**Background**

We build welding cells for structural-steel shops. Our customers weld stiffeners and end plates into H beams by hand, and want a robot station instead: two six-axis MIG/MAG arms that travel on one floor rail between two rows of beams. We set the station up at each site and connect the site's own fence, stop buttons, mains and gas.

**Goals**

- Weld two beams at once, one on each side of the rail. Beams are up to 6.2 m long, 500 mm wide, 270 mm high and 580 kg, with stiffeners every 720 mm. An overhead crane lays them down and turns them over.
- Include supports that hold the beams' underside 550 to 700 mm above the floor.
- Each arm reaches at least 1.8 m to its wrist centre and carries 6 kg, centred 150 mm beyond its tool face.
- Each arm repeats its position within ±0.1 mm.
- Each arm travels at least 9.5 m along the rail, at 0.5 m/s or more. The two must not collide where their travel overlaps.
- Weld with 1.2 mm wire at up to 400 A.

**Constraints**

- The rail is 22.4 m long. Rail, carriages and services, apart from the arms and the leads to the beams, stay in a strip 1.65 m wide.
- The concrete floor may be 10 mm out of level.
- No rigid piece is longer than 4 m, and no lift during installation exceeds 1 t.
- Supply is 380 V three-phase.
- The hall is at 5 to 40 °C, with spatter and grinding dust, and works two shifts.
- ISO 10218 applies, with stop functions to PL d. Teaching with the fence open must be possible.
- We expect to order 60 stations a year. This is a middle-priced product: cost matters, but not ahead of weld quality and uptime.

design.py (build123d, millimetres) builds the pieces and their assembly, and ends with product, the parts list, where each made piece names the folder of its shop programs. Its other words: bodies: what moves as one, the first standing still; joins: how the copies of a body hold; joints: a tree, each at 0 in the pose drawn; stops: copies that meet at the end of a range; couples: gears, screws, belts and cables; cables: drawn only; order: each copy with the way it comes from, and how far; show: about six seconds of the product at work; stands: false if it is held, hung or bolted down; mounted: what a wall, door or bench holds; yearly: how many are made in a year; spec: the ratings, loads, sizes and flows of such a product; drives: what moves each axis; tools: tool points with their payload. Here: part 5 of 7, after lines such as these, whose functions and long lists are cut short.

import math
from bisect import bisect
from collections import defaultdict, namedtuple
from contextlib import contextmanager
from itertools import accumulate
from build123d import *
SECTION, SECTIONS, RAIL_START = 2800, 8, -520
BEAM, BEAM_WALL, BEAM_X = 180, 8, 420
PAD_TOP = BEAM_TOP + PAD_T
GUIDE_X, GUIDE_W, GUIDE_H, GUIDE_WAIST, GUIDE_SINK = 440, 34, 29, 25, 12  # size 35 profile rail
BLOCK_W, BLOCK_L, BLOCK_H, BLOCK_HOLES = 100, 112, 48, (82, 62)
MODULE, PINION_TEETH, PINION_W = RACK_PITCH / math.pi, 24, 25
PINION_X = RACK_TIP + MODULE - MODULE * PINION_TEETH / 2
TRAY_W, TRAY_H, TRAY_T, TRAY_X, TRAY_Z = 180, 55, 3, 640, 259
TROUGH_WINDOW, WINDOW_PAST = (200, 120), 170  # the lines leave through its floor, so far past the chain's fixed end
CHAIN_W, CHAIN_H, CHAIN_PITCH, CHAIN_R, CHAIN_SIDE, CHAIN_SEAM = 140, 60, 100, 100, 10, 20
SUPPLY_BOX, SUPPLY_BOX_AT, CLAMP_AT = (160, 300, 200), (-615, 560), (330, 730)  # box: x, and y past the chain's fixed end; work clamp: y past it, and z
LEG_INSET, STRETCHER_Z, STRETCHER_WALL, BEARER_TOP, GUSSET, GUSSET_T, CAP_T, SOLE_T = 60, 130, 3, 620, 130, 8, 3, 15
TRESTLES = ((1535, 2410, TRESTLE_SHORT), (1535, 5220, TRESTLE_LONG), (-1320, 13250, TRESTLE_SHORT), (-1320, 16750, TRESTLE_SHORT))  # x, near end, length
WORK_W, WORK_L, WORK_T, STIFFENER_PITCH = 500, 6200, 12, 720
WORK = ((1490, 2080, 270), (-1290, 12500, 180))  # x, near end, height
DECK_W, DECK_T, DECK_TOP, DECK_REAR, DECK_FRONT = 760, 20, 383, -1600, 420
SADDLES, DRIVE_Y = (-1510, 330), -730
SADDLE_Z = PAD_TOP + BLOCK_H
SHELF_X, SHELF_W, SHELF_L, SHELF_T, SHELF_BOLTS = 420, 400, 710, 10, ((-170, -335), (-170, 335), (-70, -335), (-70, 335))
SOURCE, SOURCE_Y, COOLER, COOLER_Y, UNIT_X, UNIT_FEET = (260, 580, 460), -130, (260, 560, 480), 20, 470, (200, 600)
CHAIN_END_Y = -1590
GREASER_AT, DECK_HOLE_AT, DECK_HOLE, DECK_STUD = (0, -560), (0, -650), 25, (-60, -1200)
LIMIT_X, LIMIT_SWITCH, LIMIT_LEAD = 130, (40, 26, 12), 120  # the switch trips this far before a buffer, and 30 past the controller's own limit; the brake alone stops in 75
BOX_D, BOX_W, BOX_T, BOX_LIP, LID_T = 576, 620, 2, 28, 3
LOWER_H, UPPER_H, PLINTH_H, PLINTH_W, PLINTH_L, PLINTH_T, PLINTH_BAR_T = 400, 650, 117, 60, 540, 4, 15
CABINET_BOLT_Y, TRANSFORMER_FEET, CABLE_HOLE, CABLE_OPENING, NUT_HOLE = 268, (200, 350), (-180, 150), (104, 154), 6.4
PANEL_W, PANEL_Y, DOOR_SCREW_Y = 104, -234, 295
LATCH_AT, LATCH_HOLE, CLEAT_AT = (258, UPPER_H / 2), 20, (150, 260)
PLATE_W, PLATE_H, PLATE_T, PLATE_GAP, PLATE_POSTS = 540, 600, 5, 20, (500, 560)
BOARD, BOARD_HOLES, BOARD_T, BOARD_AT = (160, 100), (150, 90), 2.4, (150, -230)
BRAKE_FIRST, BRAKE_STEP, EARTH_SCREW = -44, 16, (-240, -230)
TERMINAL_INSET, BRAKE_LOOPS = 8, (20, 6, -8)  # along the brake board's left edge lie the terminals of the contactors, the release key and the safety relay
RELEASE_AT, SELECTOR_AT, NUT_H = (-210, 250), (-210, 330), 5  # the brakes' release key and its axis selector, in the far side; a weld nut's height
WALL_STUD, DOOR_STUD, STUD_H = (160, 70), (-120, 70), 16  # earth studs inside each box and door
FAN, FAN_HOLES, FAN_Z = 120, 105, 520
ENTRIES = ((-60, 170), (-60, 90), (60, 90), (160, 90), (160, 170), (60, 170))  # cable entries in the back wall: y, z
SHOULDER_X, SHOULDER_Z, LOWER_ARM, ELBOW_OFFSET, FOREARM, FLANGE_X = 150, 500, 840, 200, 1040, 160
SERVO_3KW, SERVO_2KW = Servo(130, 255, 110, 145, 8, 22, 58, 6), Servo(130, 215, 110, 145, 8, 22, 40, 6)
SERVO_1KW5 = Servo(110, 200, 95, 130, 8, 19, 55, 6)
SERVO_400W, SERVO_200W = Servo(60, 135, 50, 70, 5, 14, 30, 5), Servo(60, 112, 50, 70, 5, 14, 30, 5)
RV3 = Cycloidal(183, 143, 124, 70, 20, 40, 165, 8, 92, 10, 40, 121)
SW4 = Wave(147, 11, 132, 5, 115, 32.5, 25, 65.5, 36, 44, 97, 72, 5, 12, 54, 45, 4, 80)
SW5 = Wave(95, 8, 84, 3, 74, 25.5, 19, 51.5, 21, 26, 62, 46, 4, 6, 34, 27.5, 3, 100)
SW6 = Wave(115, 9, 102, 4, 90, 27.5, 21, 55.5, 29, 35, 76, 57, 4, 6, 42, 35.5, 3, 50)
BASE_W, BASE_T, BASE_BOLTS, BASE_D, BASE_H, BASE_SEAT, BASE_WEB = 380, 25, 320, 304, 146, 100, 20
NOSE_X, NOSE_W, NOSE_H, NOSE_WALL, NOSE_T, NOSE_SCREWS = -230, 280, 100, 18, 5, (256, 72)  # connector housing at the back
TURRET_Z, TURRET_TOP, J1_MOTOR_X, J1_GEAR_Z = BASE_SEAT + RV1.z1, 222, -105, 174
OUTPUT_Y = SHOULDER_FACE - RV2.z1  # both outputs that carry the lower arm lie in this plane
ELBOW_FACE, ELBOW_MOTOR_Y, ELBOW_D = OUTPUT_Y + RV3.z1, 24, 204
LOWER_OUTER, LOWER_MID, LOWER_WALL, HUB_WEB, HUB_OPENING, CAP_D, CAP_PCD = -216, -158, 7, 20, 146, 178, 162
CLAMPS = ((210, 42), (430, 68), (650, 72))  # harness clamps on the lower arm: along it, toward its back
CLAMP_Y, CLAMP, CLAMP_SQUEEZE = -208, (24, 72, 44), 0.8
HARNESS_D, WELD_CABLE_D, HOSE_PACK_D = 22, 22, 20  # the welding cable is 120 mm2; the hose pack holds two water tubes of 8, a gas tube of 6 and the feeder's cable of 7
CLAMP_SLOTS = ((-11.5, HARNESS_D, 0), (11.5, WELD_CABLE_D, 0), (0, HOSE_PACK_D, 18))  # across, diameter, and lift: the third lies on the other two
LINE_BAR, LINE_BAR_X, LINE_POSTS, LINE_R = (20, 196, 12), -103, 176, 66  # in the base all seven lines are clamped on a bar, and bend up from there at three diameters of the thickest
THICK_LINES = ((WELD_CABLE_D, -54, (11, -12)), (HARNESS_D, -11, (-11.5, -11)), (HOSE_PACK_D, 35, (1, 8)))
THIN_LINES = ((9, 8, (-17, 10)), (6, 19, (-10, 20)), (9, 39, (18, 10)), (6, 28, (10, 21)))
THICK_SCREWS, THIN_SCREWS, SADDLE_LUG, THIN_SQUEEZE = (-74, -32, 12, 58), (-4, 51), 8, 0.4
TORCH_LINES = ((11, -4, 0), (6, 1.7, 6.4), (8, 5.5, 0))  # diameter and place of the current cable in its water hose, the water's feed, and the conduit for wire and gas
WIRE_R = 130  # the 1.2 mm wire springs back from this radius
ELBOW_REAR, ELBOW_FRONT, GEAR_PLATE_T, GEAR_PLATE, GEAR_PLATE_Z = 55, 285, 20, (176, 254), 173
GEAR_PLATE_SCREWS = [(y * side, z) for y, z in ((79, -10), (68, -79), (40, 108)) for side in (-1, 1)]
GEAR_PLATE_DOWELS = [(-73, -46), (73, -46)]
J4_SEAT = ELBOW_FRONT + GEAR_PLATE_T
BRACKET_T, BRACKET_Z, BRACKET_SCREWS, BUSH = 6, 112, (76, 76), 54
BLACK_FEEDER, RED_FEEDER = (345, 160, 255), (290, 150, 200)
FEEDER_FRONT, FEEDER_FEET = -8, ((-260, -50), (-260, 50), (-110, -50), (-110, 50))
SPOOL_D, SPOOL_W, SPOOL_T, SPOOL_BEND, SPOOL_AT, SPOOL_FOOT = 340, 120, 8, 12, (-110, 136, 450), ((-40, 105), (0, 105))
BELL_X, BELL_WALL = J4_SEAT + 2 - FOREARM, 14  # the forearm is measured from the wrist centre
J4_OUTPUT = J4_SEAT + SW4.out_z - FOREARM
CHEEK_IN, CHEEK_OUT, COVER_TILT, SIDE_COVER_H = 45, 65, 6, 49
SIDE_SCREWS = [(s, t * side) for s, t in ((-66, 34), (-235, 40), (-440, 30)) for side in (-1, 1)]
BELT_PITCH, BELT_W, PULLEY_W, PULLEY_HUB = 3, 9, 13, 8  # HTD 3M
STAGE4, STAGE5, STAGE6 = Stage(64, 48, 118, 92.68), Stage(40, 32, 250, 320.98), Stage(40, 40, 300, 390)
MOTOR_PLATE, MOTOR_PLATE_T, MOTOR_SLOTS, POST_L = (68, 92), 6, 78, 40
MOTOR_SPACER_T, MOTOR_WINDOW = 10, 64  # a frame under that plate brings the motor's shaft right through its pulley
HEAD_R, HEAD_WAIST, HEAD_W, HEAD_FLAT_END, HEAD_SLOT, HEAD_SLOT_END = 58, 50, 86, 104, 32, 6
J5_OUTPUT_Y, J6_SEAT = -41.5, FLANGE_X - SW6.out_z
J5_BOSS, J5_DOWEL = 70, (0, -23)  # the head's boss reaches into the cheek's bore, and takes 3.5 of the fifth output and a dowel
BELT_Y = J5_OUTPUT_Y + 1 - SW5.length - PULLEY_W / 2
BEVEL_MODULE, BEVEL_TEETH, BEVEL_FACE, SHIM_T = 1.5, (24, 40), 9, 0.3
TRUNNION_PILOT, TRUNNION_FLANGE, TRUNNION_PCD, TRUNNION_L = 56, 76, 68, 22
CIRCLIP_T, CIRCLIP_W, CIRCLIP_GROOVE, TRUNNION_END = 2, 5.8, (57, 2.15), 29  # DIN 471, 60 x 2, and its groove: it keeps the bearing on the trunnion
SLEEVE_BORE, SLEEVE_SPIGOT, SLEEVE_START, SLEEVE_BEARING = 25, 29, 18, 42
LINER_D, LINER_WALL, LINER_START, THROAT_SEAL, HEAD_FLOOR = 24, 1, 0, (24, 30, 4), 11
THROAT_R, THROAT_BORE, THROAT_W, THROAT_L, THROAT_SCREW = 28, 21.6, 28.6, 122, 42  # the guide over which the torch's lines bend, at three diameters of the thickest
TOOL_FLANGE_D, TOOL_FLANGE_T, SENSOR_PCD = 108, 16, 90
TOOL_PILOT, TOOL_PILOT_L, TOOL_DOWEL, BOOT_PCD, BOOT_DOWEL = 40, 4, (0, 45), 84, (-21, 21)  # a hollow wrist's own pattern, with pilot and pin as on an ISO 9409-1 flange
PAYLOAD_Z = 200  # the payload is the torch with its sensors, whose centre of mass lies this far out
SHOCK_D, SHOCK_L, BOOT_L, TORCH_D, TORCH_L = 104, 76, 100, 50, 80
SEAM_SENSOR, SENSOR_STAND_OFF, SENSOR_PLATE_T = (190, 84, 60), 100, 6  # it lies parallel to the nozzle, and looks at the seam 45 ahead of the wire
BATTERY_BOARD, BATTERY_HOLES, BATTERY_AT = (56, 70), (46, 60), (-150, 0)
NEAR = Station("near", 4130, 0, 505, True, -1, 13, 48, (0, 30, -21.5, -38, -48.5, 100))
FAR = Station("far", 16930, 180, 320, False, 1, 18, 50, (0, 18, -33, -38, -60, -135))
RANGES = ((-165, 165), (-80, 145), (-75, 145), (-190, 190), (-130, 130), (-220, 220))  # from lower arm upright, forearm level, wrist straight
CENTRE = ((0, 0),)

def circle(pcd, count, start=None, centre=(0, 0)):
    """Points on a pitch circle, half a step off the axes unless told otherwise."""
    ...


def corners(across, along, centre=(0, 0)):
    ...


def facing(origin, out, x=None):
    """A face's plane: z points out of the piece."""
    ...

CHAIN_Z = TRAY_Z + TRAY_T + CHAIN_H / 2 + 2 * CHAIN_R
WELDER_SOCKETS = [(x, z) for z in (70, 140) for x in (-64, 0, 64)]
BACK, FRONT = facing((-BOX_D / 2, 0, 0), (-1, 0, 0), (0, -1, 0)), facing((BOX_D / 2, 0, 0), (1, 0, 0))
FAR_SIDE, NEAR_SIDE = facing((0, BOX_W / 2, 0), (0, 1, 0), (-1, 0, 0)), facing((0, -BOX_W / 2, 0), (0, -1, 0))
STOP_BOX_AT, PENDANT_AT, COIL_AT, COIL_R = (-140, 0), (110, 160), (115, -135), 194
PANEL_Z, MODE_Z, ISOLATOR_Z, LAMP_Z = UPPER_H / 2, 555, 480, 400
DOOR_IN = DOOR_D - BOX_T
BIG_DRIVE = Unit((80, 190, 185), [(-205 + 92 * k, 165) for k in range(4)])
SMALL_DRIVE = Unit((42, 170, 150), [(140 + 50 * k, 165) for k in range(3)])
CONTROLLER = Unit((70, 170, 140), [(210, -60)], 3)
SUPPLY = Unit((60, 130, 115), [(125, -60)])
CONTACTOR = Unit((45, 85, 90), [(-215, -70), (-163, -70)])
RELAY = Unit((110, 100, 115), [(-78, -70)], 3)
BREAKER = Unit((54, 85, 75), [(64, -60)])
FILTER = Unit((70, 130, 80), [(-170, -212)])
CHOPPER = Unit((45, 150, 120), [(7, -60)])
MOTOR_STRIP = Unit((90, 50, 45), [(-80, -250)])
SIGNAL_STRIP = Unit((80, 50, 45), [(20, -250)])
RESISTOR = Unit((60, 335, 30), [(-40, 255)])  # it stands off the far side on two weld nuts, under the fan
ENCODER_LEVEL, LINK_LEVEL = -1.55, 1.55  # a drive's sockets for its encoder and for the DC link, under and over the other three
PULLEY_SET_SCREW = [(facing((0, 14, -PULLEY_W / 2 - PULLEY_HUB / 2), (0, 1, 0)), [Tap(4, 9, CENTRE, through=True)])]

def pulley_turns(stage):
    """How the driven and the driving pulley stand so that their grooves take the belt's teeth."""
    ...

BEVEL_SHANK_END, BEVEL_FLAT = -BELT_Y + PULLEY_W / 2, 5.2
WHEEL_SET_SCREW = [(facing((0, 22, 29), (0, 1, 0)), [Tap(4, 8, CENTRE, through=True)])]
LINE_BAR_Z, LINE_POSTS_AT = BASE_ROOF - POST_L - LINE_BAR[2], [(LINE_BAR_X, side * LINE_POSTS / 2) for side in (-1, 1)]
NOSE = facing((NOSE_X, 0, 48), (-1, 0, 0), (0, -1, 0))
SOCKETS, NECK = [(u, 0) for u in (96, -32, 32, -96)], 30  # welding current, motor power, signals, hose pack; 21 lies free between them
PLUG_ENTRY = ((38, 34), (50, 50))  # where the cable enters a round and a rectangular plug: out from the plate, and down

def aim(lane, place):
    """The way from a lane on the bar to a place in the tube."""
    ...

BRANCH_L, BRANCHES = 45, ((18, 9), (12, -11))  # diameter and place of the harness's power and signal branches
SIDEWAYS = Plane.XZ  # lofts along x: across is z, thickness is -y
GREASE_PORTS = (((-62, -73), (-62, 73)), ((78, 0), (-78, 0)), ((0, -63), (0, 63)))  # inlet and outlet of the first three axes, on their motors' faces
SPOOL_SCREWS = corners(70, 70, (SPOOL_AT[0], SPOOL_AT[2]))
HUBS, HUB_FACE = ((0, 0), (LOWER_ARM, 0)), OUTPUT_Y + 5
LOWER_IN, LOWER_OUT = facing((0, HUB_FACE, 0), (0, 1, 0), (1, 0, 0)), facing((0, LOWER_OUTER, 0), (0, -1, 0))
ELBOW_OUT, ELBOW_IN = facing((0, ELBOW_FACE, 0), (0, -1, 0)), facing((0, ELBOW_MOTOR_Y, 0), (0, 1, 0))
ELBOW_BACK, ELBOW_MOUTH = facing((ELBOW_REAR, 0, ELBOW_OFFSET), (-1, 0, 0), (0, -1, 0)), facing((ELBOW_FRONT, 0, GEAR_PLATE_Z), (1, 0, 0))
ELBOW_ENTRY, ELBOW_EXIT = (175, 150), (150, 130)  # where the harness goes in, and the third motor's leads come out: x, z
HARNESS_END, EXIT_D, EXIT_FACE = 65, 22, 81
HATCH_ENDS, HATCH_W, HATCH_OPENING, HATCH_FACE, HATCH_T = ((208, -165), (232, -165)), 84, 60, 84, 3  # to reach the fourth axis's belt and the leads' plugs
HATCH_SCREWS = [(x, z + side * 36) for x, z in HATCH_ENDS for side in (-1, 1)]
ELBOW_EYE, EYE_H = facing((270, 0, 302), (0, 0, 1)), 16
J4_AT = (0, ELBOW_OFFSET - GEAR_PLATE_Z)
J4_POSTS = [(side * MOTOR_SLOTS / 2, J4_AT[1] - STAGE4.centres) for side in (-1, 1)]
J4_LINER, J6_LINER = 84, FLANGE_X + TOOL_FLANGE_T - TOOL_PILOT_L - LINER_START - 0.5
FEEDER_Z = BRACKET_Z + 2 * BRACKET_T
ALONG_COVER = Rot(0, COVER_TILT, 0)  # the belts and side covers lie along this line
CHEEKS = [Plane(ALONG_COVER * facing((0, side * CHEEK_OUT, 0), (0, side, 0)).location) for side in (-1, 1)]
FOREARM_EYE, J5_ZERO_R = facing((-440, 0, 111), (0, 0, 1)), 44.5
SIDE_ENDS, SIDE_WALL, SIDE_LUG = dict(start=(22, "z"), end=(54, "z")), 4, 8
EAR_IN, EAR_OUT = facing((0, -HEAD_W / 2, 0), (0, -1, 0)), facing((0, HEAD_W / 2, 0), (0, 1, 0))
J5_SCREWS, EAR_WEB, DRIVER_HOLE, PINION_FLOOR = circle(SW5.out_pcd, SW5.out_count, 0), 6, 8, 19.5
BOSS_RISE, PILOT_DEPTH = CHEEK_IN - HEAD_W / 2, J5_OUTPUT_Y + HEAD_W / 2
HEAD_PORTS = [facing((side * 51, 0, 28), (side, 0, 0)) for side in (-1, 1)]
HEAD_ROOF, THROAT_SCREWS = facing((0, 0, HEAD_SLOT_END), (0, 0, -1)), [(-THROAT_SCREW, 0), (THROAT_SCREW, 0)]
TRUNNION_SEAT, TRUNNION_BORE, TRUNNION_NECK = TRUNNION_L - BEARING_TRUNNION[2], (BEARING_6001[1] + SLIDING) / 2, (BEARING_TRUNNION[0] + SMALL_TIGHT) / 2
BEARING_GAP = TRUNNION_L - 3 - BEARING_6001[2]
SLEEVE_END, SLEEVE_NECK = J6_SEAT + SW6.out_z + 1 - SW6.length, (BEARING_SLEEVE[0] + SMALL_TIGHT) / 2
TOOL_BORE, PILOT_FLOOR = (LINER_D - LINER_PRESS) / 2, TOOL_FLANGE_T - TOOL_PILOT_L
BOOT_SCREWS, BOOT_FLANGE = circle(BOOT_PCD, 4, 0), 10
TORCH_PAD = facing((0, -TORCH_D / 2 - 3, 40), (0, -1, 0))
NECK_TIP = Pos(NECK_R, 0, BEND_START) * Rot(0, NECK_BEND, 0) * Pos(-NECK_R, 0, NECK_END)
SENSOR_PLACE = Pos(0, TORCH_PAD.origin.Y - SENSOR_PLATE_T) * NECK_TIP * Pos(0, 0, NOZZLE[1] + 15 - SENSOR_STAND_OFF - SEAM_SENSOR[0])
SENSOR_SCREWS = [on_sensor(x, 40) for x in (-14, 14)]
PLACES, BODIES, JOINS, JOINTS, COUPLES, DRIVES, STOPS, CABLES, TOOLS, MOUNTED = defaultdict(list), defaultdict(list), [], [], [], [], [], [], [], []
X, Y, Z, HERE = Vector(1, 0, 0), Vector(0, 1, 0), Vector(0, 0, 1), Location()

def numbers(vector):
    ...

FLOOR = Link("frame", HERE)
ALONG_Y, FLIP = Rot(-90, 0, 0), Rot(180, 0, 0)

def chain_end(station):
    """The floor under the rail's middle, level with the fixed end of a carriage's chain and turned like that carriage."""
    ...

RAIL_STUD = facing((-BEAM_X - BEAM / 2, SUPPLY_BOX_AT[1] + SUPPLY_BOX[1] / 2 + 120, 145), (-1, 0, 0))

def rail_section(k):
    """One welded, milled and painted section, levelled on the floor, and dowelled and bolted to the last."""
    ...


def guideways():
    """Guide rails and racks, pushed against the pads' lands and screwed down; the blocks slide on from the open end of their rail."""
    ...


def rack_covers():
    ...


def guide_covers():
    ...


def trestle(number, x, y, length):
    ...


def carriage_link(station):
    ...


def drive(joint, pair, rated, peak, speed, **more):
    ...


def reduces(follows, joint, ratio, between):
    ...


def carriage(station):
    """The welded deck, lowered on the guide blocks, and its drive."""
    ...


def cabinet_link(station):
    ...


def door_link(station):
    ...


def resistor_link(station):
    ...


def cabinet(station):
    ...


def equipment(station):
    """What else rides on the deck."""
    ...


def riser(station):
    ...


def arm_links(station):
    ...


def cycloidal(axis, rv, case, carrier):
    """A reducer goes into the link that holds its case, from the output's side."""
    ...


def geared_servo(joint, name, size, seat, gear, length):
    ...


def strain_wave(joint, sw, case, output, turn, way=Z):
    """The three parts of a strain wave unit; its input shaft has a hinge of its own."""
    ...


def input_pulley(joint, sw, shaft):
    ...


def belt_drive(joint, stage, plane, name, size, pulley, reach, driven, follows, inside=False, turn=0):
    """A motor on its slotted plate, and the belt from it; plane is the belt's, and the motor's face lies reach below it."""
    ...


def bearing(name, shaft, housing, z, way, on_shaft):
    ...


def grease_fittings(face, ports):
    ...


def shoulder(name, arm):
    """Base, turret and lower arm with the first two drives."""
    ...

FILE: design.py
def elbow_joint(name, arm):
    """The elbow housing with the third and fourth drives."""
    lower, elbow = arm.lower, arm.elbow
    output = facing((0, OUTPUT_Y, 0), (0, 1, 0))
    hub_face = lower.at(Pos(LOWER_ARM, 0, 0)).at(output)
    with elbow.group(f"{name} elbow", Y):
        casting = elbow.fit("Elbow housing")
        carrier = cycloidal("J3", RV3, elbow.at(output), hub_face)
        pair, pinion = geared_servo(f"{name} J3", "Servo 1.5 kW", SERVO_1KW5, elbow.at(facing(ELBOW_IN.origin, (0, -1, 0))), "J3 input gear", 30)
        reduces(f"{name} J3 rotor", f"{name} J3", RV3.ratio, [pinion, carrier])
        drive(f"{name} J3", pair, 480, 1450, 214)
        elbow.at(SIDEWAYS).fit("Harness plug", Pos(*ELBOW_ENTRY, HARNESS_END), travel=30, press=casting)
        inner = elbow.at(ELBOW_IN)
        grease_fittings(inner, GREASE_PORTS[2])
        inner.fit("Lead grommet", Pos(ELBOW_EXIT[0], -ELBOW_EXIT[1], EXIT_FACE - ELBOW_MOTOR_Y), travel=20, press=casting)
        mouth, joint = elbow.at(ELBOW_MOUTH), f"{name} J4"
        for pin, at in zip(("Dowel 6x16", "Diamond pin 6x16"), GEAR_PLATE_DOWELS):
            mouth.fit(pin, Pos(*at, -8) * Rot(0, 0, 90), travel=12, press=casting)
        with mouth.group(f"{joint} drive", Z, 250):
            mouth.fit("Gear plate")
            case = mouth.at(Pos(*J4_AT, GEAR_PLATE_T))
            shaft = strain_wave(joint, SW4, case, arm.forearm.at(facing((J4_SEAT - FOREARM, 0, 0), (1, 0, 0))), Rot(0, 0, pulley_turns(STAGE4)[0] - 90))
            case.screws("Screw M5x25", circle(SW4.pcd, 6), SW4.thick)
            driven = input_pulley(joint, SW4, shaft)
            mouth.fit_all("Standoff M5x40", [Pos(x, y) * FLIP for x, y in J4_POSTS], -Z, 10)
            middle = SW4.out_z + 1 - SW4.length - PULLEY_W / 2
            pair = belt_drive(joint, STAGE4, case.at(Pos(0, 0, middle) * Rot(0, 0, -90)), "Servo 400 W", SERVO_400W, "J4 motor pulley", middle + GEAR_PLATE_T + POST_L + MOTOR_PLATE_T, driven, joint + " input", True)
            drive(joint, pair, 95, 285, 337)
        mouth.screws("Screw M6x30", GEAR_PLATE_SCREWS, GEAR_PLATE_T - 7)
        inner.fit("Hatch", Pos(0, 0, HATCH_FACE - ELBOW_MOTOR_Y), travel=10)
        inner.screws("Button screw M4x10", HATCH_SCREWS, HATCH_FACE - ELBOW_MOTOR_Y + HATCH_T)
    hub_face.screws("Screw M10x35", circle(RV3.out_pcd, 8), -HUB_WEB, down=True)
    outer = lower.at(LOWER_OUT)
    outer.fit_all("Hub cap", [Pos(*at) for at in HUBS], travel=10)
    outer.screws("Button screw M4x10", [p for at in HUBS for p in circle(CAP_PCD, 3, 0, at)], 4)
    outer.fit_all("Harness clamp", [Pos(x, z, LOWER_OUTER - CLAMP_Y) for x, z in CLAMPS])
    outer.screws("Screw M6x12", [(x, z + side * 30) for x, z in CLAMPS for side in (-1, 1)], LOWER_OUTER - CLAMP_Y + 6)


def wrist(name, arm):
    """The forearm, and the head between its cheeks with the last two drives."""
    forearm, head, tool = arm[4:]
    bell = forearm.at(facing((J4_OUTPUT, 0, 0), (1, 0, 0)))
    bell.fit("Forearm liner", travel=100)
    forearm.fit("Forearm", way=X)
    bell.screws("Screw M5x20", circle(SW4.out_pcd, SW4.out_count), BELL_WALL)
    j5, j6, reach = f"{name} J5", f"{name} J6", -BELT_Y - CHEEK_OUT - MOTOR_SPACER_T
    belts = [forearm.at(ALONG_COVER).at(facing((0, -side * BELT_Y, 0), (0, side, 0), (-1, 0, 0))) for side in (-1, 1)]
    pinion = belts[1].at(Pos(0, 0, BELT_Y) * Rot(0, 0, pulley_turns(STAGE6)[0]), j6 + " pinion")
    contact = (pinion.frame.inverse() * head.frame * Pos(Z)).position
    with head.group(f"{name} wrist head", Z, 150, Y):
        shell = head.fit("Wrist head")
        head.at(EAR_IN).fit("Dowel 4x10", Pos(*J5_DOWEL, BOSS_RISE - 10), travel=12, press=shell)
    seat = Pos(0, J5_OUTPUT_Y - SW5.out_z, 0) * Rot(-90, 0, 0)
    case = forearm.at(ALONG_COVER * seat)
    turn = (case.frame.inverse() * belts[0].frame * Rot(0, 0, pulley_turns(STAGE5)[0]) * Pos(X)).position
    shaft = strain_wave(j5, SW5, case, head.at(seat * Rot(0, 0, 180 / SW5.out_count)), Rot(0, 0, math.degrees(math.atan2(turn.Y, turn.X))), -Z)
    case.screws("Screw M3x16", circle(SW5.pcd, 6), 0, down=True)
    head.at(seat).screws("Screw M4x12", J5_SCREWS, SW5.out_z + EAR_WEB)
    head.at(facing((0, HEAD_SLOT / 2, 0), (0, -1, 0))).fit_all("Hole plug", [Pos(x, z) for x, z in J5_SCREWS if z < HEAD_SLOT_END], travel=8, snap=shell)
    head.fit("Throat seal", Pos(0, 0, HEAD_FLOOR) * FLIP, -Z, 80, press=shell)
    head.fit("Throat guide", way=-Z, travel=80)
    head.screws("Screw M4x16", THROAT_SCREWS, LINER_START, down=True, sunk=THROAT_R)
    for fitting, port in zip(("Grease nipple", "Grease plug"), HEAD_PORTS):
        head.at(port).fit(fitting, travel=10)
    driven = input_pulley(j5, SW5, shaft)
    drive(j5, belt_drive(j5, STAGE5, belts[0], "Servo 200 W", SERVO_200W, "J5 motor pulley", reach, driven, j5 + " input"), 40, 82, 276)
    with head.group(f"{j6} drive", Z, 150):
        case = head.at(Pos(0, 0, J6_SEAT))
        shaft = strain_wave(j6, SW6, case, tool.at(Pos(0, 0, -SW6.out_z)), Rot(0, 0, (180 + math.degrees(math.atan2(contact.Y, contact.X)) * BEVEL_TEETH[0]) / BEVEL_TEETH[1])).at(Pos(0, 0, -J6_SEAT))
        sleeve = shaft.fit("Drive sleeve", way=-Z)
        shaft.screws("Screw M3x12", circle(SW6.in_pcd, 4), SLEEVE_END - 6, down=True)
        bearing("Sleeve bearing", shaft, head, SLEEVE_BEARING, -Z, sleeve)
        wheel = shaft.fit("Bevel wheel", way=-Z, press=sleeve)
        shaft.at(WHEEL_SET_SCREW[0][0]).screws("Set screw M4x6", CENTRE, SLEEVE_SPIGOT / 2 - 16 + 0.03)
    case.screws("Screw M4x16", circle(SW6.pcd, 6), SW6.thick)
    ear = head.at(EAR_OUT)
    pinion.hinge(j6 + " pinion", head)
    with ear.group(f"{name} trunnion", Z, 80):
        gear, shank_ = pinion.fit("Bevel pinion"), pinion.at(Pos(0, 0, HEAD_W / 2))
        shank_.fit("Shim", Pos(0, 0, -5 - SHIM_T), travel=80)
        bearing("Pinion bearing", shank_, ear, -5, Z, gear)
        shank_.fit("Bearing spacer", Pos(0, 0, 3), travel=70)
        trunnion = ear.fit("Trunnion", travel=80)
        bearing("Pinion bearing", shank_, ear, 3 + BEARING_GAP, Z, gear)
    ear.screws("Screw M3x10", circle(TRUNNION_PCD, 6), 6)
    bearing("Trunnion bearing", ear, ear.at(HERE, forearm.body), TRUNNION_SEAT, Z, trunnion)
    ear.fit("Circlip", Pos(0, 0, TRUNNION_L + CIRCLIP_GROOVE[1] - CIRCLIP_T), travel=20, snap=trunnion)
    pinion.fit("Pulley spacer", Pos(0, 0, HEAD_W / 2 + TRUNNION_L))
    driven = pinion.fit("Pinion pulley", Pos(0, 0, -BELT_Y))
    pinion.at(Pos(0, 0, -BELT_Y)).at(PULLEY_SET_SCREW[0][0]).screws("Set screw M4x6", CENTRE, BEVEL_FLAT - 8)
    COUPLES.append({"follows": j6 + " pinion", "drive": j6 + " input", "ratio": -BEVEL_TEETH[1] / BEVEL_TEETH[0], "between": [gear, wheel]})
    drive(j6, belt_drive(j6, STAGE6, belts[1], "Servo 200 W", SERVO_200W, "Wrist motor pulley", reach, driven, j6 + " pinion", turn=180), 37, 98, 430, **{"with": j5})
    for plane in CHEEKS:
        cheek = forearm.at(plane)
        cheek.fit("Side cover", travel=60)
        cheek.screws("Screw M4x16", SIDE_SCREWS, SIDE_LUG)


def torch_link(arm):
    return arm.tool.at(Pos(0, 0, TOOL_FLANGE_T + SHOCK_L + BOOT_L))

def welding_gear(station, arm):
    """Spool, feeder, torch and seam sensor."""
    name, turret, elbow, tool, torch = station.name, arm.turret, arm.elbow, arm.tool, torch_link(arm)
    with turret.group(f"{name} spool", Y, 200, 8 * Z):
        turret.fit("Spool bracket")
        turret.fit("Spool case", facing(SPOOL_AT, (0, 1, 0)), Y)
        turret.at(SIDEWAYS).screws("Screw M8x20", SPOOL_SCREWS, SPOOL_T - SPOOL_AT[1])
    turret.screws("Screw M8x20", SPOOL_FOOT, TURRET_TOP + SPOOL_T)
    bracket = elbow.fit("Feeder bracket", way=-X)
    elbow.at(ELBOW_BACK).fit("Bush", Pos(0, 0, BRACKET_T), travel=15, snap=bracket)
    elbow.at(ELBOW_BACK).screws("Screw M8x20", corners(*BRACKET_SCREWS), BRACKET_T)
    elbow.fit("Insulating plate", Pos(0, 0, BRACKET_Z + BRACKET_T))
    elbow.fit("Black feeder" if station is NEAR else "Red feeder", Pos(0, 0, FEEDER_Z))
    elbow.screws("Screw M6x20", FEEDER_FEET, BRACKET_Z, down=True)
    for link, seat in ((elbow, ELBOW_EYE), (arm.forearm, FOREARM_EYE)):
        link.at(seat).fit("Cable eye", travel=15)
    with tool.group(f"{name} tool flange", Z, 180):
        flange = tool.fit("Tool flange")
        tool.fit("Wrist liner", Pos(0, 0, PILOT_FLOOR - J6_LINER), -Z, 20, press=flange)
        tool.fit("Diamond pin 6x16", Pos(*TOOL_DOWEL, TOOL_FLANGE_T - 8), travel=12, press=flange)
    tool.screws("Screw M4x16", circle(SW6.out_pcd, SW6.out_count), TOOL_FLANGE_T - 6)
    shock = tool.fit("Shock sensor", Pos(0, 0, TOOL_FLANGE_T))
    tool.screws("Screw M5x20", circle(SENSOR_PCD, 4), TOOL_FLANGE_T + 10, sunk=SHOCK_L)
    torch.fit("Dowel 6x16", Pos(*BOOT_DOWEL, -BOOT_L - 8), travel=12, press=shock)
    torch.step([torch.lay("Torch boot", Pos(0, 0, -BOOT_L)), torch.lay("Torch neck"), torch.lay("Nozzle", NECK_TIP)], Z, 20)
    for at in BOOT_SCREWS:
        torch.screws("Screw M5x20", [at], BOOT_FLANGE - BOOT_L, sunk=45)
    pad = torch.at(TORCH_PAD)
    with pad.group(f"{name} seam sensor"):
        pad.fit("Sensor plate")
        torch.fit("Seam sensor", SENSOR_PLACE, -Y)
        pad.screws("Screw M5x12", SENSOR_SCREWS, 0, down=True)
    pad.screws("Screw M5x12", [(0, -14), (0, 14)], SENSOR_PLATE_T)
    TOOLS.append({"on": flange, "at": tool.point(0, 0, PAYLOAD_Z), "payload_kg": 6})


def robot(station):
    name, arm = station.name, arm_links(station)
    for k, (parent, link, way) in enumerate(zip(arm, arm[1:], (Z, Y, -Y, X, -Y, Z))):
        link.hinge(f"{name} J{k + 1}", parent, way, [limit - station.joints[k] for limit in RANGES[k]])
    with arm.base.group(f"{name} arm", Z, 500):
        shoulder(name, arm)
        elbow_joint(name, arm)
        wrist(name, arm)
        welding_gear(station, arm)
    for side in (-1, 1):
        arm.base.step([arm.base.lay("Bolt M16x40", Pos(x, side * BASE_BOLTS / 2, BASE_T - 2)) for x in (-BASE_BOLTS / 2, BASE_BOLTS / 2)], side * Y, 200, 42 * Z)


def work_face(station):
    """The place on the work's side for the clamp of the return lead."""
    return chain_end(station).at(facing((abs(WORK[station is FAR][0]) - WORK_W / 2, *CLAMP_AT), (-1, 0, 0)))


def build():
    """The whole station, in the order in which it is put up."""
    for k in range(SECTIONS):
        rail_section(k)
    guideways()
    rack_covers()
    for station in (NEAR, FAR):
        carriage(station)
    guide_covers()
    for station in (NEAR, FAR):
        riser(station)
        equipment(station)
        cabinet(station)
    bearers = [trestle(number + 1, *where) for number, where in enumerate(TRESTLES)]
    for station, name, (x, y, _), under in zip((NEAR, FAR), ("Work beam", "Low work beam"), WORK, (bearers[0] + bearers[1][:4], bearers[2] + bearers[3][:4])):
        work_face(station).fit("Work clamp", travel=20, magnet=FLOOR.fit(name, Pos(x, y, BEARER_TOP), travel=20, rests=under))
    for station in (NEAR, FAR):
        robot(station)


BUFFERS, LUGS, MOTORS = {}, {}, {}
UNIT_NAMES = ("Large servo drive", "Small servo drive", "Controller", "Power supply", "Contactor", "Safety relay", "Breaker", "Mains filter", "Braking chopper", "Motor terminals", "Signal terminals")
BODIES["frame"] = []
build()


# ================================================================ cables
BLACK_SHEATH, RED_SHEATH, GREY_SHEATH, BLUE_SHEATH, EARTH_SHEATH = "#16181c rubber", "#b3222a rubber", "grey rubber", "#2850a8 rubber", "#6fae2c rubber"
PLATE_FACE = BOX_T + PLATE_GAP + PLATE_T - BOX_D / 2
FREE = 100  # a cable that hangs free bends as widely as it can


def via(link, *corners_):
    return [(link.body, Vector(link.point(*corner))) for corner in corners_]


def cable(d, finish, *runs, bend=3.5):
    """A cable along straight runs; each corner is rounded to bend diameters, or as far as its neighbours allow."""
    bodies, spots = zip(*[corner for run in runs for corner in run])
    legs = [b - a for a, b in zip(spots, spots[1:])]
    halves = [0, *[math.tan(math.radians(a.get_angle(b)) / 2) + 1e-6 for a, b in zip(legs, legs[1:])], 0]
    through = [(bodies[0], spots[0], legs[0])]
    for k in range(1, len(legs)):
        cut = halves[k] * min(bend * d, *[legs[j].length / (halves[j] + halves[j + 1]) for j in (k - 1, k)])
        through += [(bodies[k], spots[k] + leg.normalized() * way * cut, leg) for leg, way in ((legs[k - 1], -1), (legs[k], 1))]
    through.append((bodies[-1], spots[-1], legs[-1]))
    apart = [a for a, b in zip(through, through[1:]) if (a[1] - b[1]).length > 1] + through[-1:]
    CABLES.append({"d": d, "finish": finish, "through": [[body, numbers(spot), numbers(leg.normalized())] for body, spot, leg in apart]})


def plug(joint, servo_size, encoder, out):
    """The last run into a motor's power or encoder plug."""
    x, z = servo_size.frame / 2 + (14 if encoder else 24), -servo_size.length * (0.9 if encoder else 0.62)
    return via(MOTORS[joint], (x + out, 0, z), (x, 0, z))


def welder_socket(station, side, end, number, out):
    """The last run into a socket of the source (side 1) or the cooler (side -1), at its front (end 1) or rear."""
    (x, z), (size, y) = WELDER_SOCKETS[number], (SOURCE, SOURCE_Y) if side > 0 else (COOLER, COOLER_Y)
    return via(carriage_link(station), *[(side * UNIT_X + x, y + end * (size[1] / 2 + 12 + reach), DECK_TOP + SHELF_T + z) for reach in (out, 0)])


def socket(station, unit, number, level, out, column=0):
    """The last run into a socket of a unit on the mounting plate."""
    (y, z), face = unit.places[number], PLATE_FACE + unit.size[2] + 8
    return via(cabinet_link(station), *[(x, y + column * unit.size[0] / unit.columns, LOWER_H + UPPER_H / 2 + z + level * unit.size[1] / 3.5) for x in (out, face)])


def through_cabinet(station, entry, lane, z, shift=0):
    """From outside a grommet, up through the floor's opening, to height z in the controller box."""
    (u, low), (x, y) = ENTRIES[entry], (CABLE_HOLE[0] + lane[0], CABLE_HOLE[1] + lane[1])
    return via(cabinet_link(station), (-BOX_D / 2 - 90, shift - u, low), (x, shift - u, low), (x, y, LOWER_H - 70), (x, y, LOWER_H + z))


def to_isolator(station, side):
    """Up the wall beside the hinges, through the cleat, and in a loop to the isolator's upper (1) or lower terminals."""
    x, y, z = CLEAT_AT[0] + (-7 if side > 0 else 9), BOX_T + 11 - BOX_W / 2, ISOLATOR_Z + 20 * side
    return (via(cabinet_link(station).at(Pos(0, 0, LOWER_H)), (x, y + 60, CLEAT_AT[1] - 150), (x, y, CLEAT_AT[1] - 70), (x, y, CLEAT_AT[1] + 50), (x - 70, y + 90, CLEAT_AT[1] + 110))
            + via(door_link(station), (PANEL_Y, z, -200 - 20 * side), (PANEL_Y, z, DOOR_IN - 70)))


def supply_lines(station):
    """From the supply box through the drag chain, the return lead from the work, and the hoses of the cooler."""
    deck, box, floor = carriage_link(station), cabinet_link(station), chain_end(station)
    back, low = CHAIN_END_Y - station.chain_upper * CHAIN_PITCH, CHAIN_Z - 2 * CHAIN_R
    lanes = [x - TRAY_X for x in (-49, -34, -19, -3, 12, 23, 32, 46)]

    def chain(lane):
        """Up through the trough's window, and through the chain."""
        x, bend = lanes[lane], back - CHAIN_R * math.sin(math.pi / 3)
        return (via(floor, (x, WINDOW_PAST + 60, 150), (x, WINDOW_PAST - 40, low), (x, 0, low))
                + via(deck, (x, back, low), (x, bend, low + CHAIN_R / 2), (x, bend, CHAIN_Z - CHAIN_R / 2), (x, back, CHAIN_Z), (x, CHAIN_END_Y + 90, CHAIN_Z)))

    def fed(lane):
        return via(floor, (lanes[lane], SUPPLY_BOX_AT[1] - SUPPLY_BOX[1] / 2, 150)) + chain(lane)

    def to_source(k, shift=0):
        lane = 110 + 20 * k
        return (via(deck, (-450, -1330 - 20 * k, 478 + shift), (-300, -1090 - 20 * k, 520 + shift), (-40, -900 - 20 * k, 440 + shift), (lane, -860, 430 + shift), (lane, -545 - 20 * k, 430 + 16 * k + shift))
                + welder_socket(station, 1, -1, k, 95 + 20 * k))

    clamp = abs(WORK[station is FAR][0]) - WORK_W / 2 - 43
    for k in range(3):  # return leads: three of 50 mm2, 600 A together as they lie in the chain
        y = CLAMP_AT[0] + 15 - 15 * k
        cable(14, RED_SHEATH, via(floor, (clamp, CLAMP_AT[0], CLAMP_AT[1] - 12), (clamp, y, CLAMP_AT[1] - 120), (clamp, y, 7.5), (lanes[k], y, 7.5)), chain(k), to_source(0, 15 - 15 * k), bend=6)
    cable(16, RED_SHEATH, fed(3), to_source(1), bend=6)  # mains of the source
    cable(12, RED_SHEATH, fed(4), to_source(2), bend=6)  # shielding gas
    cable(16, BLACK_SHEATH, fed(7), via(deck, (-400, -1440, 420), (-200, -1440, 410)), through_cabinet(station, 3, (30, -50), 20)[:-1], via(box, (-150, 100, LOWER_H + 60)), to_isolator(station, 1))
    cable(7, GREY_SHEATH, fed(5), via(deck, (-400, -1400, 440), (-200, -1380, 440)), through_cabinet(station, 5, (-25, -15), 35, -8), via(box, (-100, 110, LOWER_H + 80)),
          socket(station, RELAY, 0, -1, -100, -1))  # stop loop and fence, two channels each
    cable(7, BLUE_SHEATH, fed(6), via(deck, (-400, -1410, 430), (-200, -1392, 430)), through_cabinet(station, 5, (-12, -8), 45), via(box, (-60, 150, LOWER_H + 100)),
          socket(station, CONTROLLER, 0, 1, -60, -1))  # network, to the other controller
    stud = floor.at(RAIL_STUD)
    cable(6, EARTH_SHEATH, via(floor, (SUPPLY_BOX_AT[0], SUPPLY_BOX_AT[1] + SUPPLY_BOX[1] / 2, RAIL_STUD.origin.Z)), via(stud, (0, 0, -SUPPLY_BOX_AT[0] - BEAM_X - BEAM / 2), (0, 0, STUD_H)))
    for k, finish in enumerate((BLUE_SHEATH, RED_SHEATH)):  # torch water, out and back
        cable(10, finish, welder_socket(station, -1, -1, 4 + k, 175 - 20 * k)[::-1], via(deck, (0, -470 + 20 * k, 620), (200, -490 + 15 * k, 600)), welder_socket(station, 1, -1, 4 - k, 70 - 20 * k))
    cable(8, BLACK_SHEATH, welder_socket(station, -1, 1, 2, 70)[::-1], via(deck, (-280, 380, 390), (280, 380, 390)), welder_socket(station, 1, 1, 0, 200))  # the cooler's supply


def grease_lines(station):
    """From the greaser down through the deck, to the end of each guide block and to the pinion's teeth."""
    deck, port = carriage_link(station), SADDLE_Z - 7
    ends = [[(side * 350, y + way * 125, SADDLE_Z + 70), (side * 350, y + way * 125, port), (side * GUIDE_X, y + way * 125, port), (side * GUIDE_X, y + way * BLOCK_L / 2, port)]
            for side in (-1, 1) for y, way in ((SADDLES[0], 1), (DRIVE_Y, 1), (SADDLES[1], -1))]
    x, teeth = station.drive * PINION_X, PAD_TOP + 2 + PINION_W / 2
    ends.append([(x, DRIVE_Y + 115, SADDLE_Z + 60), (x, DRIVE_Y + 115, teeth), (x, DRIVE_Y + MODULE * (PINION_TEETH / 2 + 1) + 1, teeth)])
    for k, ((u, v), end) in enumerate(zip(circle(13, len(ends), centre=DECK_HOLE_AT), ends)):
        z = DECK_TOP + 36 + 5 * k
        cable(4, GREY_SHEATH, via(deck, (u, GREASER_AT[1] - 45, z), (u, v, z), (u, v, end[0][2] - 5), *end))


def earth_wires(station):
    """From the mounting plate to both boxes, both doors, the transformer and the deck."""
    deck, lower = carriage_link(station), cabinet_link(station)
    upper = lower.at(Pos(0, 0, LOWER_H))
    wall = lambda box, out: via(box.at(NEAR_SIDE), (*WALL_STUD, -out), (*WALL_STUD, -BOX_T - STUD_H))
    plate = lambda out: via(upper, *[(x, EARTH_SCREW[0], UPPER_H / 2 + EARTH_SCREW[1]) for x in (out, PLATE_FACE + 5)])
    cable(5, EARTH_SHEATH, socket(station, FILTER, 0, -1, -140)[::-1], plate(-140))
    cable(5, EARTH_SHEATH, plate(-100)[::-1], wall(upper, 60))
    for box, door in ((lower, lower.at(FRONT)), (upper, door_link(station))):  # long enough to open the door, or to set the lower one down
        cable(5, EARTH_SHEATH, wall(box, 110)[::-1], via(box, (170, -30, 40), (200, -30, 150)), via(door, (*DOOR_STUD, -70), (*DOOR_STUD, DOOR_IN - STUD_H)))
    cable(6, EARTH_SHEATH, wall(lower, 95)[::-1], via(lower, (160, -130, 240), (110, -130, 240), (40, -130, 240)))  # the transformer's frame
    cable(6, EARTH_SHEATH, via(lower, (40, -130, 255), (90, -130, 255), (90, -95, LID_T + 283), (20, -95, LID_T + 283)))  # and from there the star point of its 220 V side
    down = via(lower, (-150, 115, LOWER_H + 25), (-150, 115, LOWER_H - 50), (-150, -230, LOWER_H - 50))
    cable(5, EARTH_SHEATH, wall(upper, 80)[::-1], down, wall(lower, 80))
    (u, z), out = ENTRIES[5], -BOX_D / 2 - 50
    cable(5, EARTH_SHEATH, wall(lower, 60)[::-1], via(lower, (-200, -250, 120), (-200, 8 - u, z), (out, 8 - u, z)), via(deck, (*DECK_STUD, DECK_TOP + 80), (*DECK_STUD, DECK_TOP + STUD_H)))


def deck_lines(station):
    """From the drives and the controller to the arm's base, the travel motor, the source, the greaser and the limit switch."""
    deck, box, base, travel = carriage_link(station), cabinet_link(station), arm_links(station).base, f"{station.name} travel"
    def rise(connector, z):
        """From height z over the floor up into one of the base's plugs."""
        (reach, drop), y = PLUG_ENTRY[connector in (1, 2)], -SOCKETS[connector][0]
        return via(deck, (NOSE_X - NOSE_T - reach, y, z)) + via(base, (NOSE_X - NOSE_T - reach, y, NOSE.origin.Z - drop))

    for k, (strip, d) in enumerate(((MOTOR_STRIP, 22), (SIGNAL_STRIP, 16))):  # motor power with brakes; encoders with signals
        cable(d, BLACK_SHEATH, socket(station, strip, 0, 0, 20 - 60 * k)[::-1], via(box, (20 - 60 * k, 130 + 40 * k, LOWER_H + 90)), through_cabinet(station, k, (-30, 40 * k - 20), 90)[::-1],
              via(deck, (-110 - 26 * k, -1020, 480 + 26 * k), (-110 - 26 * k, -400, 430), (-250 - 35 * k, -270 + 40 * k, 405 + 30 * k)), rise(k + 1, 405 + 30 * k))
    cable(WELD_CABLE_D, RED_SHEATH, welder_socket(station, 1, 1, 3, 130)[::-1], via(deck, (200, 310, 440), (-322, 310, 440), (-322, -20, 440)), rise(0, 470))  # welding cable
    cable(HOSE_PACK_D, BLACK_SHEATH, welder_socket(station, 1, 1, 4, 180)[::-1], via(deck, (200, 350, 470), (-273, 350, 470)), rise(3, 470))  # hose pack
    for encoder, d in enumerate((12, 7)):
        cable(d, BLACK_SHEATH, socket(station, BIG_DRIVE, 3, (-1, ENCODER_LEVEL)[encoder], -10 - 20 * encoder)[::-1], via(box, (-10 - 20 * encoder, 90, LOWER_H + 25 + 45 * encoder)), through_cabinet(station, 2, (10, 20 * encoder - 55), 25 + 30 * encoder, 11 * encoder - 4)[::-1],
              via(deck, (-70 - 16 * encoder, -930, 600 + 60 * encoder), (station.drive * 100, -860, 600 + 60 * encoder)), plug(travel, SERVO_2KW, encoder, 100))
    out = [(socket(station, *((RELAY, 0, -1) if k == 1 else (CONTROLLER, 0, 0)), -90 + 12 * k)[::-1] + via(box, (-90 + 12 * k, 205, LOWER_H + 20 + 8 * k)) + through_cabinet(station, 4, (-10 + 12 * k, 55), 20 + 8 * k, 7 * k - 7)[::-1]
            + via(deck, (-40 + 10 * k, -1350, 396), (-40 + 10 * k, -780, 396))) for k in range(3)]
    cable(6, GREY_SHEATH, out[0], via(deck, (-40, -700, 430), (-20, -660, 430), (-20, GREASER_AT[1] - 45, 430)))
    cable(5, GREY_SHEATH, out[1], via(deck, (0, -720, 410), (*DECK_HOLE_AT, 410), (*DECK_HOLE_AT, 310), (0, -600, 300), (0, -600, SADDLE_Z - 6), (LIMIT_X, -600, SADDLE_Z - 6), (LIMIT_X, DRIVE_Y + 13, SADDLE_Z - 6)))
    cable(7, GREY_SHEATH, out[2], via(deck, (85, -720, 396), (85, -620, 500), (400, -590, 530)), welder_socket(station, 1, -1, 5, 150))


def cabinet_wiring(station):
    """Isolator, filter, transformer, contactors and drives; 24 V, network and stop circuit."""
    box, upper = cabinet_link(station), cabinet_link(station).at(Pos(0, 0, LOWER_H))
    at = lambda *where: socket(station, *where)
    door = lambda z, depth, out: via(upper, (90, -200, 330)) + via(door_link(station), (PANEL_Y + 60, z, DOOR_IN - depth - out), (PANEL_Y, z, DOOR_IN - depth - out), (PANEL_Y, z, DOOR_IN - depth))
    winding = lambda y: via(box, (0, y, 350), (0, y, LID_T + 295))
    cable(12, BLACK_SHEATH, to_isolator(station, -1)[::-1], at(FILTER, 0, 1, 90))
    cable(10, BLACK_SHEATH, at(FILTER, 0, -1, -100)[::-1], via(upper, (-100, 0, 45), (-205, 100, 45), (-205, 100, -50)), winding(60))
    cable(10, BLACK_SHEATH, winding(-60)[::-1], via(upper, (-190, 85, -50), (-190, 85, 32), (-120, 45, 32)), at(BREAKER, 0, -1, -120))
    cable(10, BLACK_SHEATH, at(BREAKER, 0, 1, -55)[::-1], at(CONTACTOR, 0, -1, -55))
    cable(8, BLACK_SHEATH, at(CONTACTOR, 0, 1, -130)[::-1], at(CONTACTOR, 1, 1, -130))
    cable(10, BLACK_SHEATH, at(CONTACTOR, 1, -1, -20)[::-1], at(BIG_DRIVE, 0, 1, -20))
    chain = [(BIG_DRIVE, k) for k in range(4)] + [(SMALL_DRIVE, k) for k in range(3)]
    for a, b in zip(chain, chain[1:]):
        cable(8, BLACK_SHEATH, at(*a, 1, -40)[::-1], at(*b, 1, -40))  # 220 V from drive to drive
        cable(8, RED_SHEATH, at(*a, LINK_LEVEL, -40)[::-1], at(*b, LINK_LEVEL, -40))  # DC link
        cable(5, BLUE_SHEATH, at(*a, 0, -48)[::-1], at(*b, 0, -48))  # network and safe torque off
    for k, drive_ in enumerate(chain[:3] + chain[4:]):  # each arm drive's own motor lead and encoder lead, to the terminals of the arm's two cables
        cable(8, GREY_SHEATH, at(*drive_, -1, 9 * k - 25)[::-1], at(MOTOR_STRIP, 0, 1, 9 * k - 25))
        cable(6, BLACK_SHEATH, at(*drive_, ENCODER_LEVEL, 7 * k + 30)[::-1], at(SIGNAL_STRIP, 0, 1, 7 * k + 30))
    cable(6, GREY_SHEATH, at(SIGNAL_STRIP, 0, -1, -75)[::-1], at(CONTROLLER, 0, -1, -75))  # seam sensor and shock sensor
    cable(5, BLUE_SHEATH, at(CONTROLLER, 0, 1, -70)[::-1], at(SMALL_DRIVE, 2, 0, -70))
    cable(8, RED_SHEATH, at(BIG_DRIVE, 2, LINK_LEVEL, 0)[::-1], at(CHOPPER, 0, 1, 0))
    cable(8, BLACK_SHEATH, at(CHOPPER, 0, 0, 40)[::-1], via(resistor_link(station), *[(0, 0, RESISTOR.size[2] + 8 + out) for out in (60, 0)]))  # with its thermostat's pair
    cable(4, GREY_SHEATH, at(CHOPPER, 0, -1, -98)[::-1], at(CONTROLLER, 0, -1, -98, -1))  # the chopper's ready contact
    cable(6, BLACK_SHEATH, at(FILTER, 0, 0, -115)[::-1], at(SUPPLY, 0, -1, -115))
    cable(5, RED_SHEATH, at(SUPPLY, 0, 1, -95)[::-1], at(CONTROLLER, 0, 1, -95))
    terminal = lambda u, v, out: via(upper, *[(x, BOARD_AT[0] + u, UPPER_H / 2 + BOARD_AT[1] + v) for x in (out, PLATE_FACE + 22 + BOARD_T)])
    side = lambda place, depth, out: via(upper.at(FAR_SIDE), *[(*place, -BOX_T - depth - reach) for reach in (out, 0)])
    edge, left, (by_contactors, by_key, by_relay) = BOARD[1] / 2 - TERMINAL_INSET, TERMINAL_INSET - BOARD[0] / 2, BRAKE_LOOPS
    cable(5, RED_SHEATH, at(SUPPLY, 0, 0, -105)[::-1], terminal(-62, edge, -105))  # the brake board's supply
    cable(5, RED_SHEATH, terminal(left, by_contactors, -105)[::-1], at(CONTACTOR, 0, 0, -105))  # the coils' feed, through the auxiliary contacts of both contactors
    cable(5, RED_SHEATH, at(CONTACTOR, 0, 0, -140)[::-1], at(CONTACTOR, 1, 0, -140))
    cable(5, RED_SHEATH, at(CONTACTOR, 1, 0, -80)[::-1], terminal(left, by_contactors - 5, -80))
    cable(5, RED_SHEATH, terminal(left, by_key, 120)[::-1], side(RELEASE_AT, 40, 70))  # or through the release key
    cable(3, RED_SHEATH, side(RELEASE_AT, 40, 25)[::-1], side(SELECTOR_AT, 50, 15))  # whose second contact feeds the selector
    cable(4, GREY_SHEATH, terminal(left, by_relay, -70)[::-1], at(RELAY, 0, -1, -70, 1))  # the controller's releases are fed through a delayed contact of the safety relay
    for k, drive_ in enumerate(chain):  # each brake's release from the controller and from the selector, and its two cores into the motor's lead
        u = BRAKE_FIRST + BRAKE_STEP * k
        cable(3, GREY_SHEATH, at(CONTROLLER, 0, -1, -88, 1)[::-1], terminal(u, -edge, -88))
        cable(2, GREY_SHEATH, side(SELECTOR_AT, 50, 40)[::-1], terminal(u + 4.5, -edge, 130))
        cable(3, GREY_SHEATH, terminal(u + 2.5, edge, -50)[::-1], at(*drive_, -1, -50) if k == 3 else at(MOTOR_STRIP, 0, -1, -50))
    cable(4, RED_SHEATH, at(SUPPLY, 0, 1, -20)[::-1], via(upper, (-20, 290, FAN_Z), (100 - FAN / 2, 290, FAN_Z)))
    cable(4, RED_SHEATH, at(SUPPLY, 0, 0, 90)[::-1], door(LAMP_Z, 40, 50))
    cable(5, GREY_SHEATH, at(RELAY, 0, 1, 80, 1)[::-1], door(MODE_Z, 40, 50))  # both channels of the mode key
    roof = lambda y: via(upper, *[(x, STOP_BOX_AT[1] + y, UPPER_H - z) for x, z in ((STOP_BOX_AT[0], 0), (STOP_BOX_AT[0], 30), (50, 30))])
    cable(6, GREY_SHEATH, roof(-4), at(RELAY, 0, 1, 50))  # two channels of both stop buttons, and two of the pendant's enabling switch
    cable(6, BLUE_SHEATH, roof(4), at(CONTROLLER, 0, 1, 50, 1))  # the pendant's 24 V and data, and the start and hold buttons
    cable(4, RED_SHEATH, at(SUPPLY, 0, 1, -112)[::-1], at(RELAY, 0, 1, -112, -1))
    cable(5, GREY_SHEATH, at(RELAY, 0, 0, -118, -1)[::-1], at(CONTACTOR, 0, 0, -118))  # both coils, and their feedback
    cable(5, GREY_SHEATH, at(RELAY, 0, 0, -28)[::-1], at(BIG_DRIVE, 0, 0, -28))  # safe torque off
    cable(6, GREY_SHEATH, at(RELAY, 0, 0, -80, 1)[::-1], at(CONTROLLER, 0, 0, -80, -1))  # its state and the mode, and the pair for the source's stop input
    # The pendant's lead, 10 m, lies coiled on the roof in two layers of five turns.
    radii = [COIL_R - 9 * min(k / 6, 10 - k / 6) for k in range(60)]
    coil = [(COIL_AT[0] + r * math.cos(a), COIL_AT[1] + r * math.sin(a), UPPER_H + (4.5 if k < 30 else 13)) for k, r in enumerate(radii) for a in [math.radians(210 + 60 * k)]]
    cable(8, BLACK_SHEATH, via(upper, (STOP_BOX_AT[0], -40, UPPER_H + 30), (STOP_BOX_AT[0], -130, UPPER_H + 30), *coil,
                               (PENDANT_AT[0] - 120, PENDANT_AT[1] - 130, UPPER_H + 22), (PENDANT_AT[0] - 120, PENDANT_AT[1] - 90, UPPER_H + 22)), bend=FREE)

def arm_lines(station):
    """Up through the hollow first axis, along the lower arm, and through the hollow fourth and sixth axes."""
    name, arm = station.name, arm_links(station)
    base, turret, lower, elbow, forearm, head, tool = arm
    torch, inlet, rear = torch_link(arm), ELBOW_OFFSET + 45, FEEDER_FRONT - (BLACK_FEEDER if station is NEAR else RED_FEEDER)[0] - 18

    def leaves(connector, z, reach, aside=0):
        return via(base, *[(NOSE_X + 12 + x, aside - SOCKETS[connector][0], z) for x in (0, reach)])

    def up(line, behind):
        """A thick line from so far behind the bar, through its saddle, and up the tube to where it turns off, above the turret."""
        d, lane, (x, y) = THICK_LINES[line]
        z = LINE_BAR_Z - (d - CLAMP_SQUEEZE) / 2
        return via(base, tuple(Vector(LINE_BAR_X, lane, z) - aim(lane, (x, y)) * behind), (x, y, z), (x, y, z + LINE_R)) + via(turret, (x, y, TURRET_TOP - 10), (x, y, 330 + 32 * (1, 0, 2)[line]))

    def lead(line):
        """A thin lead from its connector, through the upper saddle, and up the tube; the second axis's go round the hose pack."""
        (d, lane, (x, y)), encoder = THIN_LINES[line], line % 2
        z, crossing = LINE_BAR_Z + LINE_BAR[2] + (d - THIN_SQUEEZE) / 2, (38, 47)[encoder]
        past = x - 22 if line > 1 else LINE_BAR_X + 22
        return (leaves(1 + encoder, crossing, 14, 12 if line > 1 else 3) + via(base, (-165, lane, crossing), (LINE_BAR_X - 22, lane, z), (past, lane, z), (x, y, z), (x, y, BASE_SEAT))
                + via(turret, (x, y, TURRET_TOP - 10)))

    def clamps(slot, held=CLAMPS):
        across, d, lift = CLAMP_SLOTS[slot]
        return via(lower, *[(x + side * 40, CLAMP_Y - lift - (d - CLAMP_SQUEEZE) / 2, z + across) for x, z in held for side in (-1, 1)])

    # Seven lines lie side by side in the first axis's tube, and fill half of its bore.
    for encoder, d in enumerate((9, 6)):
        x, y = THIN_LINES[encoder][2]
        cable(d, BLACK_SHEATH, lead(encoder), via(turret, (x, y, 300 + 60 * encoder), (-20, 85, 320 + 70 * encoder), (-250, 85, 330 + 70 * encoder)), plug(f"{name} J1", SERVO_2KW, encoder, 56 + 10 * encoder))
        x, y = THIN_LINES[2 + encoder][2]
        cable(d, BLACK_SHEATH, lead(2 + encoder), via(turret, (x, y + 8, 400 + 20 * encoder), (-10, 90, 560 + 20 * encoder), (20, 150 + 60 * encoder, 650)), plug(f"{name} J2", SERVO_3KW, encoder, 61 + 10 * encoder))
    cable(4, GREY_SHEATH, via(base, (NOSE_X + 12, -SOCKETS[2][0], 57), (BATTERY_AT[0] - 45, -SOCKETS[2][0], 57), (BATTERY_AT[0] - 23, -20, 57), (BATTERY_AT[0] - 23, -3, 57)))  # encoder batteries
    for k, (d, y) in enumerate(BRANCHES):  # motors and brakes of J3 to J6 from the power connector; their encoders and the two sensors from the signal connector
        cable(d, BLACK_SHEATH, leaves(1 + k, 29, 17, 14 * k - 7), via(base, (LINE_BAR_X - BRANCH_L, THICK_LINES[1][1] + y, LINE_BAR_Z - (HARNESS_D - CLAMP_SQUEEZE) / 2)))
    cable(HARNESS_D, BLACK_SHEATH, up(1, -LINE_BAR[0] / 2 - 2), via(turret, (10, -262, 330), (110, -262, 470)), via(lower, (80, -255, 0)), clamps(0), via(lower, (760, -230, 70), (810, -275, -70)),
          via(elbow, (ELBOW_ENTRY[0] - 10, -230, ELBOW_ENTRY[1] - 40), (ELBOW_ENTRY[0], -190, ELBOW_ENTRY[1]), (ELBOW_ENTRY[0], -HARNESS_END - 46, ELBOW_ENTRY[1])), bend=5)
    # The welding cable and the hose pack leave the lower arm after its second clamp, and swing free to the feeder over the third axis's whole range.
    cable(WELD_CABLE_D, RED_SHEATH, leaves(0, 38, 27), up(0, 40), via(turret, (-5, -250, 372), (75, -256, 490)), via(lower, (80, -250, 34)), clamps(1, CLAMPS[:2]), via(lower, (540, -220, 105), (780, -380, 70)),
          via(elbow, (-160, -400, 60), (rear - 85, -220, FEEDER_Z + 20), (rear - 85, -40, FEEDER_Z + 34), (rear, -40, FEEDER_Z + 34)), bend=12)  # welding cable
    cable(HOSE_PACK_D, BLACK_SHEATH, leaves(3, 38, 27), up(2, 40), via(turret, (-20, -275, 405), (70, -282, 510)), via(lower, (80, -275, 20)), clamps(2, CLAMPS[:2]), via(lower, (520, -240, 68), (750, -420, 0)),
          via(elbow, (-120, -340, 20), (rear - 85, -160, FEEDER_Z - 40), (rear - 85, 0, FEEDER_Z + 34), (rear, 0, FEEDER_Z + 34)), bend=12)  # hose pack
    split = lambda dx, dz, y: via(elbow, (ELBOW_ENTRY[0] + dx, -HARNESS_END, ELBOW_ENTRY[1] + dz), (ELBOW_ENTRY[0] + dx, y, ELBOW_ENTRY[1] + dz))
    for encoder, d in enumerate((9, 6)):
        x, z = ELBOW_EXIT[0] + 9 * encoder - 4, ELBOW_EXIT[1]
        cable(d, BLACK_SHEATH, split(6 * encoder - 6, -2 * encoder, -45), via(elbow, (x, 10, z + 24), (x, 50, z), (x, 148 + 56 * encoder, z)), plug(f"{name} J3", SERVO_1KW5, encoder, x - 79 + 10 * encoder))
    cable(6, BLACK_SHEATH, split(4, -4, -46)[:1], via(elbow, (179, -44, 146), (140, -50, 112), (140, -SERVO_400W.frame / 2, 107)))
    cable(6, GREY_SHEATH, split(-3, 7, -25), via(elbow, (90, -16, 190), (FEEDER_FRONT + 45, -16, 190), (FEEDER_FRONT + 30, -40, 180), (FEEDER_FRONT, -40, 180)))  # both sensors, by way of the feeder's terminals
    for side, stage in ((-1, STAGE5), (1, STAGE6)):
        motor = ALONG_COVER * Pos(-stage.centres, 0, 0)
        x, z = motor.position.X, motor.position.Z
        cable(6, BLACK_SHEATH, split(5 + 2 * side, 5, 6 * side - 12), via(elbow, (215, 6 * side, ELBOW_OFFSET - 9), (J4_SEAT - 30, 6 * side, ELBOW_OFFSET - 9)),
              via(forearm, (J4_OUTPUT + 40, 6 * side, -9), (-500, -25 * side, -25), (x - 40, -25 * side, -25), (x, -14 * side, -25), (x, -14 * side, z - SERVO_200W.frame / 2)))
    # The torch's lines are threaded one by one, and screwed into the feeder's socket. Their bow between the cheeks is the length that the fifth axis takes at 130 degrees.
    # In the welding poses the bow keeps the wire at WIRE_R. Toward the ends of the fifth axis it closes to 60, as in any hollow wrist; the arm only passes there, with the feeder at rest.
    for d, y, z in TORCH_LINES:
        cable(d, BLACK_SHEATH, via(elbow, (FEEDER_FRONT + 28, y, ELBOW_OFFSET + z), (150, y, ELBOW_OFFSET + 5 + z), (J4_SEAT - 30, y, ELBOW_OFFSET + 5 + z)),
              via(forearm, (J4_OUTPUT + 40, y, 5 + z), (-540, y, 35 + z), (-345, y, z - 120)), via(head, (-z, y, -175), (-z, y, 100)), via(torch, (-z, y, 0)), bend=WIRE_R / d)
    # The seam sensor's cable is held in two eyes. The bight between them winds round the forearm with the fourth axis, and the loop beyond serves the last two.
    eye = lambda link, seat: via(link.at(seat), (-25, 0, EYE_H), (25, 0, EYE_H))
    inlet_ = via(torch.at(SENSOR_PLACE), (0, -30, -70), (0, -30, -14))
    cable(8, BLACK_SHEATH, via(elbow, (FEEDER_FRONT, 30, 270), (30, 30, 270), (80, 30, 365), (180, 0, 345)), eye(elbow, ELBOW_EYE), via(elbow, (340, 30, 325), (400, 290, 240)), via(forearm, (-540, 70, 150)), eye(forearm, FOREARM_EYE),
          via(forearm, (-200, 20, 110), (-20, 20, 100)), via(head, (-160, 40, 90), (-145, 55, 250)), via(torch, (95, 50, -30), (50, -90, -30)), inlet_, bend=FREE)
    cable(4, BLACK_SHEATH, via(tool, (0, -SHOCK_D / 2, TOOL_FLANGE_T + 40), (0, -SHOCK_D / 2 - 22, TOOL_FLANGE_T + 40)), via(torch, (-40, -74, -60)), inlet_)  # shock sensor
    cable(9, "#3a3a38 plastic", via(turret, (-317, 196, 525), (-430, 196, 566), (-640, 170, 1060), (-420, 110, 1620)), via(elbow, (-760, 30, -130), (rear - 190, 0, inlet), (rear, 0, inlet)), bend=FREE)  # wire conduit


for each in (NEAR, FAR):
    supply_lines(each)
    deck_lines(each)
    grease_lines(each)
    cabinet_wiring(each)
    earth_wires(each)
    arm_lines(each)
BOX_END = SUPPLY_BOX_AT[1] + SUPPLY_BOX[1] / 2
for apart in (0, 10):  # between the two supply boxes: the stop loop with the fence, and the network
    across, along = 660 + apart, BOX_END + 250 - apart
    cable(7, GREY_SHEATH, via(chain_end(NEAR), (-across, BOX_END, 30), (-across, BOX_END + 60, 30), (-across, BOX_END + 200, 4)),
          via(chain_end(FAR), (across, along, 4), (2 * apart - across, along, 4), (2 * apart - across, BOX_END + 60, 30), (2 * apart - across, BOX_END, 30)))
